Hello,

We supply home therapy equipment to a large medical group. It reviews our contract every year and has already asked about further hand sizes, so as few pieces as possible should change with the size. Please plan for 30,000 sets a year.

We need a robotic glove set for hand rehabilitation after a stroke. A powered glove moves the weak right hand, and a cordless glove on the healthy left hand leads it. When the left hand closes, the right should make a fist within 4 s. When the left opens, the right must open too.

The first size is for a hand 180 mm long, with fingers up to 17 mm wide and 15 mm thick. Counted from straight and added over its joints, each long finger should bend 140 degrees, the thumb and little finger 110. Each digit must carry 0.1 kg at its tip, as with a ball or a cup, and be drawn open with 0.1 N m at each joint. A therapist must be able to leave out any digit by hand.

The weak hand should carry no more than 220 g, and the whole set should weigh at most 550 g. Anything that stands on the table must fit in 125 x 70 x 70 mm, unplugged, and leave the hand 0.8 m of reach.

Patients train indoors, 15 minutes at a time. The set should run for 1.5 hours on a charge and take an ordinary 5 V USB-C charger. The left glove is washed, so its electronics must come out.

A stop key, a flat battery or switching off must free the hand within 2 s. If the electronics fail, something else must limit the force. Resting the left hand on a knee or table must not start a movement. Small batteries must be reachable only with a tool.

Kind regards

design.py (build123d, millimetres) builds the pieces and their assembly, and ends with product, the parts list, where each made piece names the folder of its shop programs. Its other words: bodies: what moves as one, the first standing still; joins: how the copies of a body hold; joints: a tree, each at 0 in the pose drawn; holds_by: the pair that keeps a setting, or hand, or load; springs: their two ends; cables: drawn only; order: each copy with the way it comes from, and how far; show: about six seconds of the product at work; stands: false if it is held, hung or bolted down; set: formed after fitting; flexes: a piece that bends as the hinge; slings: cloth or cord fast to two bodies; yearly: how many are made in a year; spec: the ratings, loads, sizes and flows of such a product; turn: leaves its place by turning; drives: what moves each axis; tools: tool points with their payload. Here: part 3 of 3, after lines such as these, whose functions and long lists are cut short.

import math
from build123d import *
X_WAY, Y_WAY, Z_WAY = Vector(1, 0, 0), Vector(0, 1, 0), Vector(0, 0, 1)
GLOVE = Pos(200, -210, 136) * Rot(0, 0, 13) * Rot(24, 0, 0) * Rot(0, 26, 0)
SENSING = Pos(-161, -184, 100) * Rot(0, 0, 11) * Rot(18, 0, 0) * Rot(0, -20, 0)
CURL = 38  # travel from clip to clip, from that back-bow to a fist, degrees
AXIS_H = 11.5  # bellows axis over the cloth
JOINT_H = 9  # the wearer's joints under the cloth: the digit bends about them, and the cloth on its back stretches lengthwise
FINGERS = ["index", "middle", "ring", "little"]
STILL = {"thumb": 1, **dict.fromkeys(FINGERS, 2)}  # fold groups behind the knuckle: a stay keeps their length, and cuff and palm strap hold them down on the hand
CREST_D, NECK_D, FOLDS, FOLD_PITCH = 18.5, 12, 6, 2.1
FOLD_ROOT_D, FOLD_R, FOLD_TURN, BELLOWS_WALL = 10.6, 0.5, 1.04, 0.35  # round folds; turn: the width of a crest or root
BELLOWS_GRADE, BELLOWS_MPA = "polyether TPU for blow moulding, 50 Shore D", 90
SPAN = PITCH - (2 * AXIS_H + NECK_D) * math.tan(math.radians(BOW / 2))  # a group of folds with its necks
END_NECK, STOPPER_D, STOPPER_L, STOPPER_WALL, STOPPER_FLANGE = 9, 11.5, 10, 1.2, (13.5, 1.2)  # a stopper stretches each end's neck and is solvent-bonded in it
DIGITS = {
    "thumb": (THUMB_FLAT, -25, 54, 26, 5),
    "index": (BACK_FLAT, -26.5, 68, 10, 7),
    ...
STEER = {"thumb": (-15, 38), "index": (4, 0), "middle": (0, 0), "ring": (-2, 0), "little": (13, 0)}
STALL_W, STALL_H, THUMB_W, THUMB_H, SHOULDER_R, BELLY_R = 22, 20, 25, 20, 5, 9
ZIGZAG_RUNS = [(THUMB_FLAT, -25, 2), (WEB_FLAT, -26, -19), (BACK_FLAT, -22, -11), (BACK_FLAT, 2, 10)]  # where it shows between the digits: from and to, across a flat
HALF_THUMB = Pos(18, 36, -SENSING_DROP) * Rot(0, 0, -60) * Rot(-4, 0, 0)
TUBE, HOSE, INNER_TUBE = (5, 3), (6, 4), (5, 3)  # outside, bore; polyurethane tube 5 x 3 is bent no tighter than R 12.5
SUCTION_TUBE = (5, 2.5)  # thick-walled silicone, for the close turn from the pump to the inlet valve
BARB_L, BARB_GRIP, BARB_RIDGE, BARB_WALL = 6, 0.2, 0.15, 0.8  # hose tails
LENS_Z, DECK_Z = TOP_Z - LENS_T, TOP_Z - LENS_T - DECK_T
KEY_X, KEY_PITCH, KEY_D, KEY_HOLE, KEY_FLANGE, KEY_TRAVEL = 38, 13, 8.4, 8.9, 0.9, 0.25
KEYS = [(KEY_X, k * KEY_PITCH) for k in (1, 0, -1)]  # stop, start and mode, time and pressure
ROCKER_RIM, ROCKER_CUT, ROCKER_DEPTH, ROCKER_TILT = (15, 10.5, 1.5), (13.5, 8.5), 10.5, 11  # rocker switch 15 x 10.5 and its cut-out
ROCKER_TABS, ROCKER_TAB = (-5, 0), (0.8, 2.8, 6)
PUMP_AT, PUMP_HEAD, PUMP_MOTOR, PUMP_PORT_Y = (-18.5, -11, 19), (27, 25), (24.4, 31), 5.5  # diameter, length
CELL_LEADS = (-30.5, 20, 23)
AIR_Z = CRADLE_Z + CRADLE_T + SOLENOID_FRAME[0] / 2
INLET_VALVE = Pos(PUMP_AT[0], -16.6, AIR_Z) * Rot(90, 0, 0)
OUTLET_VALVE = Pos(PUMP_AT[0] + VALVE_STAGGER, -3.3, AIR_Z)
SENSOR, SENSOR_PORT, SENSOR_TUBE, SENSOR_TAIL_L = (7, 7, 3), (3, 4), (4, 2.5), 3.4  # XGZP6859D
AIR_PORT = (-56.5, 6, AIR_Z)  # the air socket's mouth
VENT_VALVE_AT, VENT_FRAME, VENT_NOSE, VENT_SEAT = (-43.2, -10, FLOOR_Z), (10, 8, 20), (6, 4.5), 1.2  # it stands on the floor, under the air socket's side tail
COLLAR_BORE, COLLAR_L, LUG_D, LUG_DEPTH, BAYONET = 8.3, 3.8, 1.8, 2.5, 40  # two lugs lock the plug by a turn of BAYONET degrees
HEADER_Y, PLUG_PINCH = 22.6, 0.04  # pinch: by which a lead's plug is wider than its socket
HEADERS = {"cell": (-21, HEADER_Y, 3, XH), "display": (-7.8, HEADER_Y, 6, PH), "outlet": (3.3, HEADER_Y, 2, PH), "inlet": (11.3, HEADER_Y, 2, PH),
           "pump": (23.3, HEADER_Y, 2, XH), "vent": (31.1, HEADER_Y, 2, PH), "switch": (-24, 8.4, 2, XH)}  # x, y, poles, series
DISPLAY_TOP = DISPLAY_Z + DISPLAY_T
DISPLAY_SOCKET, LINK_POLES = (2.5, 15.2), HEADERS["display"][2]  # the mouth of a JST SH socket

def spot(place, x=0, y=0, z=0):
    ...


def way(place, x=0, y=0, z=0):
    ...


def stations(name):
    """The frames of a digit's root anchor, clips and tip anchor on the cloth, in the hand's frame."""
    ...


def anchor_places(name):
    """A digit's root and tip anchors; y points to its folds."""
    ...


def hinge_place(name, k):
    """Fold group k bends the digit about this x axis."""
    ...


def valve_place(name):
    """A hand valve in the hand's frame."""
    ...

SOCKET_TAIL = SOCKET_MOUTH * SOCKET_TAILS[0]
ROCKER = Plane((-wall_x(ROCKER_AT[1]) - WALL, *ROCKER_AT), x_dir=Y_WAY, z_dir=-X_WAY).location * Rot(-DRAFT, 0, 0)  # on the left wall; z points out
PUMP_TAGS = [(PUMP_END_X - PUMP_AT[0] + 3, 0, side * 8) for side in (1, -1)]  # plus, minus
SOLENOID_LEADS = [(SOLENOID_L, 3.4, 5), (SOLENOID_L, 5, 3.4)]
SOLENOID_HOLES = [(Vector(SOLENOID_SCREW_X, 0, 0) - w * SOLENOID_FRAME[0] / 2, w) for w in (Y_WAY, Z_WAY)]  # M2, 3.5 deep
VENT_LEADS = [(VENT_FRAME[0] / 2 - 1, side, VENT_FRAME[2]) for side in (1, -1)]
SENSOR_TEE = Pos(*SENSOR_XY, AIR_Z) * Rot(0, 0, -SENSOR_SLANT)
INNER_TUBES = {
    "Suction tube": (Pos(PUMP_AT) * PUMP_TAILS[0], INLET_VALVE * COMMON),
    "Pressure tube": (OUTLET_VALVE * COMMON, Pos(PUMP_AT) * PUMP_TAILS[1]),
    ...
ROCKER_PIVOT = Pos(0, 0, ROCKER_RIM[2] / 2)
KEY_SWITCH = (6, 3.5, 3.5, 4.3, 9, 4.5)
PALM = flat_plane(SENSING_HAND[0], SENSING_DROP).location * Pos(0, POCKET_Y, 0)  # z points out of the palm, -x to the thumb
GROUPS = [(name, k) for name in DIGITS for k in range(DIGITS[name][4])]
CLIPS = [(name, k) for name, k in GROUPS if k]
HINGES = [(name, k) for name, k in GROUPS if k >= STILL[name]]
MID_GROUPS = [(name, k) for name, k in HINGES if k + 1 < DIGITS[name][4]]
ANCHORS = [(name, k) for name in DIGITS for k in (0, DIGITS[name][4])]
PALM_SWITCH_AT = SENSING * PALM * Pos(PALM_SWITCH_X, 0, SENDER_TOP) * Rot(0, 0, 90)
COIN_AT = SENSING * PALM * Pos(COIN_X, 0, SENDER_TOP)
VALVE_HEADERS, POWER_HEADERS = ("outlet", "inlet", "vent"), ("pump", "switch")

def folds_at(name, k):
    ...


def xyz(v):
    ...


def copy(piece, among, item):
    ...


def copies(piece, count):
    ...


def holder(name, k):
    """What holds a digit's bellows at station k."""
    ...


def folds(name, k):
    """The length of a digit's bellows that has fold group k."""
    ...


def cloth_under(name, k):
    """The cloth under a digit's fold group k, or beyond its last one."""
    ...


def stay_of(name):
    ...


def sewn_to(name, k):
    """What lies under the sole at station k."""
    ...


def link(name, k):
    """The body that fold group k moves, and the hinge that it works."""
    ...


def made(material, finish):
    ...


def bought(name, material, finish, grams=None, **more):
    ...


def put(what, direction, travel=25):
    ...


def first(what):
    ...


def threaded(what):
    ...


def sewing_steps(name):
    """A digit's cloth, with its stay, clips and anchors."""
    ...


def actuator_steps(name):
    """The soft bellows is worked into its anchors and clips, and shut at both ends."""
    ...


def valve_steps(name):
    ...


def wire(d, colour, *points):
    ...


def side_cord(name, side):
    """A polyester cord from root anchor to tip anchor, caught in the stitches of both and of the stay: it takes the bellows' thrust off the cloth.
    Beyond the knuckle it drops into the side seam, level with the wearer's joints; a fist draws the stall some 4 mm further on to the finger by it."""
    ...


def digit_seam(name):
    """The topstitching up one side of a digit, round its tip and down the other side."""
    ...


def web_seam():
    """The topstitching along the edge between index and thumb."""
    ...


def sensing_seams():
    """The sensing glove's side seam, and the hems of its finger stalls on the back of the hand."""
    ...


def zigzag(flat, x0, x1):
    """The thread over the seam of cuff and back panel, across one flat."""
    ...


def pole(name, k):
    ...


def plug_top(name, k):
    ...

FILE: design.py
def into_plug(name, k):
    """A lead's way over the tubes and down into its plug."""
    x, y = pole(name, k), HEADERS[name][1]
    return [((x, y - 5, OVER_TUBES), Y_WAY), ((x, y, OVER_TUBES - 5), -Z_WAY), plug_top(name, k)]


def vent_lead(k):
    """Up between the pump's tubes, past the relief valve's end, and along under the display board."""
    start, y, x = spot(Pos(VENT_VALVE_AT), *VENT_LEADS[k]), 6.4 - 1.4 * k, 32.8 + 1.4 * k
    return [(start, Z_WAY), ((-32, start.Y, 31), X_WAY), ((-19.6, start.Y + 2, AIR_Z), Z_WAY), ((-13 + k, -2 - k, OVER_LEADS), (1, 1, 0)), ((0, y, OVER_LEADS), X_WAY),
            ((27, y, OVER_LEADS), X_WAY), ((x, 12, OVER_LEADS), Y_WAY), *into_plug("vent", k)]


def link_loop(k):
    """A core of the display's lead, folded under the rim: it is long enough to lay the top beside the case."""
    x, y, (reach, high, low), plug = DISPLAY_SOCKET[0] + k - (LINK_POLES - 1) / 2, HEADER_Y + 2.2 - 0.9 * k, LINK_LOOP, pole("display", k)
    return [((x, DISPLAY_SOCKET[1] + 2, DISPLAY_TOP + 1.5), Y_WAY), ((x + 8, y, high), X_WAY), ((reach, y, high), X_WAY), ((reach + (high - low) / 2, y, (high + low) / 2), -Z_WAY),
            ((reach, y, low), -X_WAY), ((plug + 5, y, low), -X_WAY), ((plug, HEADER_Y, low - 6), -Z_WAY), plug_top("display", k)]


ON_TUBES, OVER_TUBES, OVER_LEADS, WIRE_D, POWER_WIRE_D, LINK_LOOP = 45, 46.6, 48, 1.1, 1.3, (32, 54.4, 48.6)  # wires of 26 and 22 AWG
POLES = ("red", "black")
BLACK_CLOTH, BLUE_CLOTH, BLACK_ABS = made("fabric", "#1c1c1f fabric"), made("fabric", "#1238a8 fabric"), made("ABS", "#141416 plastic")
BLUE_THREAD, BLACK_THREAD = "#3f74d8 fabric", "#38383d fabric"
MADE = {
    "Case": made("ABS", "#55565a plastic"), "Rim": made("ABS", "#e4e5e8 paint"), "Lens": made("acrylic", "#33343f plastic"), "Key": made("ABS", "#c9ccd4 plastic"),
    "Cradle": BLACK_ABS, "Air socket": made("ABS", "#e4e5e8 plastic"), "Hose plug": made("acetal (POM)", "#141416 plastic"),
    **dict.fromkeys(("Pump sleeve", "Cell tape", "Cell pad"), made("foam", "#303030 foam")),
    **dict.fromkeys(("Main board", "Display board", "Sender board"), made("FR4", "green")),
    **dict.fromkeys(("Cuff", "Cuff binding", "Wrist flap", "Palm strap", "Sensing glove", "Half thumb", "Gusset", "Half stall", "Tab root", "Tab end", "Palm pocket"), BLACK_CLOTH),
    **dict.fromkeys(("Back panel", "Finger tip", "Thumb tip"), BLUE_CLOTH),
    **dict.fromkeys(("Knuckle strip", "Stall band", "Finger stall", "Thumb strip", "Thumb stall"), {**BLUE_CLOTH, "flexible": True}),
    **dict.fromkeys(("Clip", "Anchor", "Root stopper", "Tip stopper", "Manifold base", "Manifold cover", "Switch shell", "Switch cover"), BLACK_ABS),
    **dict.fromkeys(("Finger stay", "Thumb stay"), made("stainless spring steel 301", "blackened steel")),
    **dict.fromkeys(("Splitter", "Gallery plug"), made("ABS", "white plastic")),
    **dict.fromkeys(("Bellows root", "Bellows", "Bellows end"), {**made("LDPE", "#1a1a1c rubber"), "grade": BELLOWS_GRADE, "flexible": True}),
    "Switch pad": made("TPE", "black rubber"), "Vent tube": made("TPU", "#dfe3e0 rubber"),
}
HAND_VALVE = "three-way stopcock, quarter turn, plug slotted to order: opens its outlet to the room before it shuts its inlet, hose tails for 3 mm bore, 3 bar"
KEY_UNIT, PALM_UNIT = "tactile switch 6 x 6 x 4.3, surface mount, 3.5 N", "tactile switch 6 x 6 x 4.3, surface mount, 1.6 N"
ROCKER_UNIT = "snap-in rocker switch without marks, for a cut-out of 13.5 x 8.5, one pole, 3 A"
LEAD_PLUGS = {"Drive": ("PH", 2, 2, len(VALVE_HEADERS)), "Power": ("XH", 2, 3, 2), "Cell": ("XH", 3, 3, 1), "Link": ("PH", LINK_POLES, 2, 1)}  # series, poles, amperes, copies
BOUGHT = {
    "Pump": bought("diaphragm air pump with 370 motor, 3.7 V 4 W, 3 L/min free, +130 and -50 kPa shut", "steel", "zinc steel", 62),

    "Solenoid valve": bought("miniature solenoid air valve 3/2, 3.7 V 0.9 W, 150 kPa", "steel", "zinc steel", 15,
                             threads=[{"male": False, "d": 2, "pitch": 0.4, "from": xyz(at), "to": xyz(at + w * 3.5)} for at, w in SOLENOID_HOLES]),
    "Vent valve": bought("miniature solenoid vent valve 2/2, open without current, seat 1.2, 3.7 V 0.4 W, -50 to 120 kPa", "steel", "zinc steel", 7),
    "Relief valve": bought("spring relief valve, opens to the room at 110 kPa, shut under vacuum, one hose tail for 3 mm bore", "acetal (POM)", "white plastic", 1.5),
    "Tee": bought("hose tee for 3 mm bore", "PP", "white plastic", 0.3),
    "Sensor tee": bought("reducing hose tee for 3, 2.5 and 3 mm bore", "PP", "white plastic", 0.3),
    "Sensor tube": bought("polyurethane tube 4 x 2.5, cut to length", "TPU", "#dfe3e0 rubber", tube=SENSOR_TUBE[0]),
    "Pressure sensor": bought("pressure sensor for boards 7 x 7, -100 to 200 kPa, I2C", "PA6", "black plastic", 0.4),
    "Power switch": bought(ROCKER_UNIT, "PA6", "black plastic", 1.4), "Power switch rocker": bought(ROCKER_UNIT, "PA6", "black plastic", 0.5),
    "Silencer": bought("push-on felt silencer for a 3 mm hose tail", "felt", "white felt", 0.2),
    "Cell": bought("lithium-ion cell 18650, 3.7 V 2.6 Ah, with protection board, thermistor and three leads", "steel", "#2f6fc0 plastic", 48),
    "Coin cell": bought("lithium coin cell CR2032, 3 V, 0.22 Ah", "steel", "stainless steel", 3),
    "Coin retainer": bought("retainer clip for a 20 mm coin cell, surface mount, Keystone 3034", "phosphor bronze", "nickel", 0.9),
    "Hand valve": bought(HAND_VALVE, "PC", "white plastic", 0.5), "Hand valve lever": bought(HAND_VALVE, "HDPE", "white plastic", 0.6),
    "Hose": bought("polyurethane hose 6 x 4, cut to length", "TPU", "#141416 rubber", tube=HOSE[0]),
    **{f"{name.title()} {part} tube": bought("polyurethane tube 5 x 3, cut to length", "TPU", "#141416 rubber", tube=TUBE[0]) for name in DIGITS for part in ("feed", "branch")},
    **{name: bought("polyurethane tube 5 x 3, cut to length", "TPU", "#dfe3e0 rubber", tube=INNER_TUBE[0]) for name in INNER_TUBES if name != "Suction tube"},
    "Suction tube": bought("thick-walled silicone tube 5 x 2.5, 60 Shore A, cut to length", "silicone", "#dfe3e0 rubber", tube=SUCTION_TUBE[0]),
    "O-ring": {"bought": "ORING 5x1.5", "material": "rubber NBR"}, "Foot": {"bought": "FOOT 10x2"},
    "Case screw": {"bought": "TAPPING 2.2x9.5"}, "Board screw": {"bought": "TAPPING 2.2x6.5"}, "Manifold screw": {"bought": "TAPPING 2.2x6.5"},
    "Display screw": {"bought": "TAPPING 2.2x6.5"}, "Cover screw": {"bought": "TAPPING 2.2x6.5"},
    "Valve screw": {"bought": "ISO7045 M2x4"},  # bought with a nylon locking patch
    **{f"{use} {part}": bought(f"JST {series} {part}, keyed, {poles} poles, {amperes} A", "PA6", "white plastic", 0.2)
       for use, (series, poles, amperes, _) in LEAD_PLUGS.items() for part in ("header", "plug")},
    **{f"Display {part}": bought(f"JST SH {part}, keyed, {LINK_POLES} poles, 1 A", "PA6", "white plastic", 0.1) for part in ("socket", "plug")},
    "Key switch": bought(KEY_UNIT, "PA6", "black plastic", 0.25), "Key switch button": bought(KEY_UNIT, "acetal (POM)", "grey plastic", 0.03),
    "Palm switch": bought(PALM_UNIT, "PA6", "black plastic", 0.25), "Palm switch button": bought(PALM_UNIT, "acetal (POM)", "grey plastic", 0.03),
}

# All fold groups share one pressure. On the mean section of the folds, 100 kPa give 16 N, and so 0.32 N m about the wearer's joint.
# At full curl the folds take 0.11 N m of that and the stretched cloth 0.06: an empty glove makes its fist at 53 kPa.
# The folds are then strained by 7.6 %, and at 100 kPa by 13 % on the outside of the bend, which their TPU springs back from.
# A vacuum of 45 kPa opens with 0.15 N m, and folds and cloth help by as much as they took.
# The chip reads the pressure and rests the pump at what is set: 40 to 100 kPa, and a vacuum of 15 to 45 kPa.
# It stops a pump whose pressure does not rise. The relief valve is the second limit.
ROOM_MPA, WORKING_MPA, RELIEF_MPA = 0.1, 0.1, 0.11
PUMP_FREE, PUMP_SHUT_MPA, VENT_FLOW = 50, 0.13, 250  # mL/s of free air: from the pump with no back pressure, and through the vent at WORKING_MPA
TUBES_ML, GROUP_ML = 17, 2  # the air in hose and tubes, and in a fold group at rest
MEAN_D, LEVER = (CREST_D + FOLD_ROOT_D) / 2 - BELLOWS_WALL, AXIS_H + JOINT_H
SWEPT = math.pi / 4 * MEAN_D ** 2 * LEVER  # by one group, mm3 a radian
FLANKS = [(CREST_D - NECK_D) / 2] * 2 + [(CREST_D - FOLD_ROOT_D) / 2] * (2 * FOLDS - 2)
FOLD_RATE = 4.6 * MEAN_D * BELLOWS_MPA * BELLOWS_WALL ** 3 / sum(depth ** 3 for depth in FLANKS)  # N/mm of one group, over its whole stroke
CLOTH_RATE = 1.2  # N/mm of the cloth under it
FIST_MPA = (FOLD_RATE * (LEVER ** 2 + MEAN_D ** 2 / 8) + CLOTH_RATE * JOINT_H ** 2) * math.radians(CURL) / SWEPT


def torque(name, mpa):
    """What is left for the hand at full curl, N m."""
    slant = math.prod(math.cos(math.radians(angle)) for angle in STEER[name])
    return math.floor((mpa - FIST_MPA * slant) * SWEPT * slant) / 1000


def fist_seconds(flow, steps=50):
    """How long the air of an empty fist takes to pass, at flow(pressure) mL/s."""
    stroke = len(HINGES) * SWEPT * math.radians(CURL) / 1000
    air = [(TUBES_ML + len(GROUPS) * GROUP_ML + stroke * k / steps) * (1 + FIST_MPA * k / steps / ROOM_MPA) for k in range(steps + 1)]
    return round(sum((air[k + 1] - air[k]) / flow(FIST_MPA * (k + 0.5) / steps) for k in range(steps)), 1)


# The vent valve opens between the strokes, so that the pump starts each of them from the room's pressure.
# The fist takes 3.1 s, and 6.3 s up to 100 kPa. It vents in 1.2 s; the pump then draws a vacuum of 30 kPa in 0.8 s, or in 3 s on a stiff hand.
# The chip draws out the holds until the pump has rested 4 s for every 3 s that it ran: a cycle takes 9 s, and some 26 s at the highest settings.
CLOSE_S = fist_seconds(lambda mpa: PUMP_FREE * (1 - mpa / PUMP_SHUT_MPA))
VENT_S = fist_seconds(lambda mpa: VENT_FLOW * math.sqrt(mpa / WORKING_MPA))
HEADER_COPIES = [(f"{use} header-{k + 1}", f"{use} plug-{k + 1}") for use, (*_, count) in LEAD_PLUGS.items() for k in range(count)]
UP, OUT_OF_PALM, TO_FINGERS = way(GLOVE, z=1), way(SENSING * PALM, z=1), way(SENSING, y=1)


def curled(angle, digits=DIGITS):
    """Joint values: one pressure gives one angle."""
    return {link(name, k): angle for name, k in HINGES if name in digits}


product = {
    "name": "Pneumatic hand rehabilitation glove with mirror control",
    "yearly": 30000,
    "pieces": {**{name: {"folder": name.lower().replace(" ", "_"), **facts} for name, facts in MADE.items()}, **BOUGHT},
    "bodies": {
        "set": ["Case-1"],
        **{link(name, k): [holder(name, k + 1), cloth_under(name, k)] + ([folds(name, k + 1)] if (name, k) in MID_GROUPS else [cloth_under(name, k + 1), copy("Tip stopper", DIGITS, name)])
           for name, k in HINGES},
        **{f"{name} valve": [copy("Hand valve lever", DIGITS, name)] for name in DIGITS},
        **{f"key {k}": [f"Key-{k}", f"Key switch button-{k}"] for k in (1, 2, 3)},
        "palm switch": ["Palm switch button-1"], "power": ["Power switch rocker-1"],
    },
    "joins": [
        *[[holder(name, k), folds(name, k), "press"] for name, k in CLIPS],
        # The tip stoppers are bonded in their necks likewise; here the last group of folds ends on them as a spring
        *[[copy("Root stopper", DIGITS, name), folds(name, 0), "glue"] for name in DIGITS],
        *[[copy("Tip stopper" if k else "Root stopper", DIGITS, name), holder(name, k), "glue"] for name, k in ANCHORS],
        *[[holder(name, k), piece, "glue" if piece == stay_of(name) else "sew"] for name in DIGITS for k in range(DIGITS[name][4] + 1) for piece in sewn_to(name, k)],
        *[[cloth_under(name, k), cloth_under(name, k + 1), "sew"] for name, k in GROUPS if k >= STILL[name] - 1],
        *[[stay_of(name), cloth_under(name, k), "glue"] for name, k in GROUPS if k < STILL[name]],
        # The wrist flap is sewn at one end and holds by hook and loop at the other
        *[["Cuff-1", piece, "sew"] for piece in ("Back panel-1", "Cuff binding-1", "Wrist flap-1", "Palm strap-1", "Manifold base-1")], ["Back panel-1", "Palm strap-1", "sew"],
        ["Splitter-1", "Gallery plug-1", "glue"],
        *[[f"{name.title()} {part} tube-1", end, "press"] for name in DIGITS for part, far in (("feed", "Splitter-1"), ("branch", copy("Root stopper", DIGITS, name))) for end in (far, copy("Hand valve", DIGITS, name))],
        ["Hose-1", "Splitter-1", "press"], ["Hose-1", "Hose plug-1", "press"],
        # The greased O-ring is squeezed by a fifth; the lugs click behind the socket's detents, which keep a twisted hose from turning the bayonet back
        ["O-ring-1", "Hose plug-1", "press"], ["O-ring-1", "Air socket-1", "press"], ["Hose plug-1", "Air socket-1", "snap"],
        ["Air socket-1", "Case-1", "glue"], ["Lens-1", "Rim-1", "glue"], ["Cell tape-1", "Case-1", "glue"], ["Cell tape-1", "Cell-1", "glue"], ["Power switch-1", "Case-1", "snap"],
        ["Vent valve-1", "Case-1", "glue"],
        *[[ring, "Pump-1", "glue"] for ring in copies("Pump sleeve", 2)], *[[pad, "Cell-1", "glue"] for pad in copies("Cell pad", 2)],
        *[[foot, "Case-1", "glue"] for foot in copies("Foot", 4)],
        *[[f"{tube} tube-1", end, "press"] for tube, *ends in (
            ("Suction", "Pump-1", "Solenoid valve-1"), ("Pressure", "Pump-1", "Solenoid valve-2"), ("Tee", "Solenoid valve-2", "Tee-1"),
            ("Socket", "Tee-1", "Air socket-1"), ("Bend", "Tee-1", "Sensor tee-1"), ("Sensor", "Sensor tee-1", "Pressure sensor-1"),
            ("Return", "Sensor tee-1", "Solenoid valve-1"), ("Vent", "Air socket-1", "Vent valve-1", "Relief valve-1")) for end in ends],
        ["Silencer-1", "Solenoid valve-2", "press"],
        # The leads' plugs hold by their sprung contacts
        *[join for header, plug in HEADER_COPIES for join in ([header, "Main board-1", "solder"], [plug, header, "press"])],
        ["Pressure sensor-1", "Main board-1", "solder"],
        *[[piece, "Display board-1", "solder"] for piece in ("Display socket-1", *copies("Key switch", 3))], ["Display plug-1", "Display socket-1", "press"],
        # The tab's free end holds on the glove by hook and loop, which is left unjoined
        *[["Sensing glove-1", piece, "sew"] for piece in ("Half thumb-1", "Gusset-1", "Tab root-1", "Palm pocket-1")], ["Tab root-1", "Tab end-1", "sew"],
        *[["Gusset-1", piece, "sew"] for piece in copies("Half stall", 4)],
        # The pocket shuts the transmitter in on all sides. Its flap opens for washing and holds by hook and loop, which is left unjoined
        ["Switch pad-1", "Switch shell-1", "press"], ["Palm switch-1", "Sender board-1", "solder"],
        ["Coin retainer-1", "Sender board-1", "solder"], ["Coin retainer-1", "Coin cell-1", "clamp"],
    ],
    "joints": [
        # Each digit is one soft axis that bends all along its length; here it is a row of hinges
        *[{"name": link(name, k), "type": "hinge", "on": link(name, k - 1), "moves": link(name, k), "at": xyz(spot(GLOVE * hinge_place(name, k))),
           "axis": xyz(way(GLOVE * hinge_place(name, k), x=-1)), "range": [0, CURL], "flexes": cloth_under(name, k)} for name, k in HINGES],
        *[{"name": f"{name} valve", "type": "hinge", "on": "set", "moves": f"{name} valve", "at": xyz(spot(GLOVE * valve_place(name))), "axis": xyz(way(GLOVE * valve_place(name), z=-1)),
           "range": [0, 90], "holds_by": [copy("Hand valve lever", DIGITS, name), copy("Hand valve", DIGITS, name)]} for name in DIGITS],
        *[{"name": f"key {k + 1}", "type": "slide", "on": "set", "moves": f"key {k + 1}", "at": [x, y, LENS_Z], "axis": [0, 0, -1], "range": [0, KEY_TRAVEL]} for k, (x, y) in enumerate(KEYS)],
        # The fist bends pocket and pad down on to this button; they are drawn unbent
        {"name": "palm switch", "type": "slide", "on": "set", "moves": "palm switch", "at": xyz(spot(PALM_SWITCH_AT, z=KEY_SWITCH[3])), "axis": xyz(-OUT_OF_PALM), "range": [0, KEY_TRAVEL]},
        {"name": "power", "type": "hinge", "on": "set", "moves": "power", "at": xyz(spot(ROCKER * ROCKER_PIVOT)), "axis": xyz(way(ROCKER, y=1)), "range": [0, 2 * ROCKER_TILT],
         "holds_by": ["Power switch rocker-1", "Power switch-1"]},
    ],
    "slings": [[cloth_under(name, k), link(name, k - 1), link(name, k)] for name, k in HINGES],
    # Each group of folds is a spring between its two clips
    "springs": [{"copy": folds(name, k), "from": [link(name, k - 1), xyz(spot(folds_at(name, k), y=-SPAN / 2))],
                 "to": [link(name, k), xyz(spot(folds_at(name, k), y=SPAN / 2 + END_NECK * ((name, k) not in MID_GROUPS)))]} for name, k in HINGES],
    # One pump works all these together and sets none alone: each stops where the wearer's hand stops it
    "drives": [{"joint": link(name, k), "by": [folds(name, k), cloth_under(name, k)], "rated": torque(name, WORKING_MPA),
                "peak": torque(name, RELIEF_MPA), "speed": round(CURL / CLOSE_S)} for name, k in HINGES],
    "tools": [{"on": cloth_under(name, DIGITS[name][4]), "at": xyz(spot(GLOVE * stations(name)[-1], 0, 5, -STALL_H)), "payload_kg": 0.1} for name in DIGITS],
    # Rails: USB-C gives 5 V at 0.3 A to the charger. The cell gives 3.7 V at 1.75 A (3.5 A for 30 ms at the pump's start)
    # through a 3 A slow fuse and the power switch, two leads to the switch header, to all else.
    # Pump, 1.1 A: Q1 and a 1.5 A resettable fuse, two leads to the pump header. Inlet and outlet valves, 0.25 A each: Q2 and Q3, two leads each to their headers.
    # Vent valve, 0.11 A: Q5, two leads to the vent header.
    # Cell: plus, minus and thermistor to the cell header. Digits, keys and radio receiver: six leads to the link header. Pressure sensor: on the main board.
    # The stop key's own contact, or a loose link, clears a latch that opens Q4 in the return of the pump and all three valves, whatever the chip does.
    # Without current the vent valve is open: stop key, power switch and a flat cell free the hand, from a vacuum in 0.5 s and from full pressure in 1.5 s.
    # The sensing glove has a CR2032 and sends on 433 MHz while its palm switch is pressed; without that signal the glove opens.
    # With the vent valve shut: pump, inlet and outlet valves on, the glove closes; inlet valve alone, it holds; pump alone, it opens.
    # The pump runs 3 s in 7 at most, for 20 minutes a session, and a thermistor beside motor and cell stops it at 50 C. The chip's program is left out
    "cables": [
        *[wire(POWER_WIRE_D, POLES[k], (Vector(PUMP_AT) + tag, X_WAY), ((44 + 1.6 * k, -10, tag[2] + PUMP_AT[2] + 3), Z_WAY), ((38.6 + 1.8 * k, -9.6 + 1.6 * k, 40), Z_WAY),
               ((38.6 + 1.8 * k, -2, OVER_TUBES), Y_WAY), ((30 + k, 12 + 1.7 * k, OVER_TUBES), (-1, 0.3, 0)), *into_plug("pump", k)) for k, tag in enumerate(PUMP_TAGS)],
        *[wire(WIRE_D, POLES[k], (spot(INLET_VALVE, *lead), X_WAY), ((26, -19 - 1.6 * k, OVER_TUBES), X_WAY), ((35 + 1.6 * k, -10, OVER_TUBES), Y_WAY), ((35 + 1.6 * k, 0, OVER_TUBES), Y_WAY),
               ((24, 10 + 1.6 * k, OVER_TUBES), -X_WAY), *into_plug("inlet", k)) for k, lead in enumerate(SOLENOID_LEADS[::-1])],
        *[wire(WIRE_D, POLES[k], (spot(OUTLET_VALVE, *lead), X_WAY), ((32.5 + 1.6 * k, 5.7, ON_TUBES), Y_WAY), ((28.5, 9.7 + 1.6 * k, ON_TUBES), -X_WAY),
               ((10, 9.7 + 1.6 * k, ON_TUBES), -X_WAY), *into_plug("outlet", k)) for k, lead in enumerate(SOLENOID_LEADS[::-1])],
        *[wire(WIRE_D, colour, *vent_lead(k)) for k, colour in enumerate(POLES)],
        *[wire(POWER_WIRE_D, colour, (Vector(CELL_LEADS) + X_WAY * 1.6 * (1 - k), Z_WAY), ((CELL_LEADS[0] + 1.6 * (1 - k), HEADER_Y, 40), Z_WAY),
               (((CELL_LEADS[0] + pole("cell", 1)) / 2, HEADER_Y, 43.5 + 1.8 * k), X_WAY), ((pole("cell", k), HEADER_Y, 40), -Z_WAY), plug_top("cell", k))
          for k, colour in enumerate(("red", "black", "white"))],
        *[wire(POWER_WIRE_D, "red", (spot(ROCKER, x, 0, -ROCKER_DEPTH - ROCKER_TAB[2]), X_WAY), ((pole("switch", k) - 4, -0.8, 19), Z_WAY), ((pole("switch", k) - 2, -0.8, 35), Z_WAY),
               ((pole("switch", k), 5.2, 47.4), Y_WAY), ((pole("switch", k), 10.2, 42.6), -Z_WAY), plug_top("switch", k)) for k, x in enumerate(ROCKER_TABS[::-1])],
        *[wire(0.8, colour, *link_loop(k)) for k, colour in enumerate(("red", "yellow", "white", "green", "blue", "black"))],
        *[side_cord(name, side) for name in DIGITS for side in (-1, 1)],
        *[zigzag(*run) for run in ZIGZAG_RUNS], *[digit_seam(name) for name in DIGITS], web_seam(), *sensing_seams(),
    ],
    "order": [
        {"group": "main board", "steps": [first("Main board-1"), put([header for header, _ in HEADER_COPIES] + ["Pressure sensor-1"], Z_WAY)]},
        {"group": "pump", "steps": [first("Pump-1"), put(copies("Pump sleeve", 2), X_WAY, 40)]},
        {"group": "valves", "steps": [
            first("Cradle-1"), *[put(valve, Z_WAY) for valve in copies("Solenoid valve", 2)], put(copies("Valve screw", 2), -Z_WAY), put("Silencer-1", X_WAY, 45),
            put("Tee tube-1", Y_WAY), put("Tee-1", Y_WAY), put("Bend tube-1", X_WAY, 8),
            put("Sensor tee-1", way(SENSOR_TEE, x=1), 8), put("Sensor tube-1", -Z_WAY), threaded("Return tube-1")]},
        {"group": "display board", "steps": [first("Display board-1"), put(["Display socket-1", *copies("Key switch", 3), *copies("Key switch button", 3)], Z_WAY), put("Display plug-1", Y_WAY)]},
        {"group": "top", "steps": [first("Rim-1"), put("@display board", -Z_WAY, 30), put(copies("Display screw", 3), -Z_WAY), put(copies("Key", 3), Z_WAY), put("Lens-1", Z_WAY)]},
        {"group": "plug", "steps": [first("Hose plug-1"), put("O-ring-1", X_WAY)]},
        {"group": "splitter", "steps": [
            first("Splitter-1"), put("Gallery plug-1", way(GLOVE, x=1)), put([f"{name.title()} feed tube-1" for name in FINGERS], way(GLOVE, y=1)),
            put(["Thumb feed tube-1", "Hose-1"], way(GLOVE, y=-1), 12)]},
        {"group": "glove", "steps": [
            first("Cuff-1"), put("Cuff binding-1", way(GLOVE, y=-1)), put("Wrist flap-1", way(GLOVE, y=-1), 60), put("Palm strap-1", way(GLOVE, y=1), 30), put("Back panel-1", UP),
            put("Manifold base-1", UP), *[step for name in DIGITS for step in sewing_steps(name)], *[step for name in DIGITS for step in actuator_steps(name)],
            put("@splitter", UP), put("Manifold cover-1", UP), put(copies("Manifold screw", 2), -UP), *[step for name in DIGITS for step in valve_steps(name)]]},
        {"group": "sender board", "steps": [
            first("Sender board-1"), put(["Palm switch-1", "Palm switch button-1", "Coin retainer-1"], OUT_OF_PALM), put("Coin cell-1", way(COIN_AT, x=-1))]},
        {"group": "transmitter", "steps": [
            first("Switch shell-1"), put("@sender board", OUT_OF_PALM), put("Switch pad-1", OUT_OF_PALM), put("Switch cover-1", OUT_OF_PALM), put(copies("Cover screw", 2), -OUT_OF_PALM)]},
        {"group": "sensing glove", "steps": [
            first("Sensing glove-1"), put("Half thumb-1", way(SENSING * HALF_THUMB, y=1), 40), put("Gusset-1", TO_FINGERS), *[put(piece, TO_FINGERS, 30) for piece in copies("Half stall", 4)],
            put("Tab root-1", way(SENSING, z=1)), put("Tab end-1", way(SENSING, z=1), 40), put("Palm pocket-1", OUT_OF_PALM), put("@transmitter", way(SENSING * PALM, y=-1), 60)]},
        first("Case-1"), {"put": ["Air socket-1"], "path": [[7, 0, 0], [0, 0, 25]]}, put(["Power switch-1", "Power switch rocker-1"], way(ROCKER, z=1)),
        put("Vent valve-1", Z_WAY, 60), threaded("Vent tube-1"),
        put("Cell tape-1", Z_WAY, 60), put("Cell-1", Z_WAY, 60), put(copies("Cell pad", 2), Z_WAY, 40), put("@pump", Z_WAY, 60), put("@main board", Z_WAY, 40), put(copies("Board screw", 2), Z_WAY, 40),
        {"put": ["Relief valve-1"], "path": [[BARB_L + 1, 0, 0], [0, 0, 25]]}, put("@valves", Z_WAY, 30),
        # These soft tubes are bent by hand on to their second tails; the first two go in on the pump, upright through the cradle's window
        threaded("Suction tube-1"), threaded("Pressure tube-1"), put([plug for _, plug in HEADER_COPIES], Z_WAY, 30), threaded("Socket tube-1"),
        put("@top", Z_WAY, 30), put(copies("Case screw", 4), -Z_WAY, 45), put(copies("Foot", 4), -Z_WAY),
        {**put("@plug", -X_WAY), "turn": {"at": list(AIR_PORT), "axis": [1, 0, 0], "angle": -BAYONET}}, put("@glove", -X_WAY, 12), put("@sensing glove", Z_WAY, 40),
    ],
    "show": [
        {"move": {"power": 2 * ROCKER_TILT}, "seconds": 0.2}, {"move": {"key 2": KEY_TRAVEL}, "seconds": 0.1}, {"move": {"key 2": 0, "palm switch": KEY_TRAVEL}, "seconds": 0.1},
        {"move": curled(CURL), "seconds": CLOSE_S}, {"move": {"palm switch": 0}, "seconds": 0.1}, {"move": curled(0), "seconds": VENT_S},
        {"move": {**{f"{name} valve": 90 for name in FINGERS[1:]}, "key 2": KEY_TRAVEL}, "seconds": 0.4}, {"move": {"key 2": 0}, "seconds": 0.1},
        {"move": curled(CURL, ("thumb", "index")), "seconds": CLOSE_S / 2}, {"move": {"key 1": KEY_TRAVEL}, "seconds": 0.1}, {"move": curled(0, ("thumb", "index")), "seconds": VENT_S / 2},
    ],
    "stands": False,
    "spec": {
        "grams": 470,
        "volts": 3.7, "watts": 6.4, "run_hours": 1.5,
        "loads": [{"in": "Splitter-1", "bar": RELIEF_MPA * 10}],
        "flows": [{"of": "air", "bar": 1, "in": xyz(spot(SOCKET_TAIL, z=BARB_L / 2)), "out": xyz(spot(GLOVE * anchor_places(name)[1], 0, -4, AXIS_H)),
                   "open": {f"{name} valve": 0}, "shut": {f"{name} valve": 90}, "bore": 1.3} for name in DIGITS],
    },
}
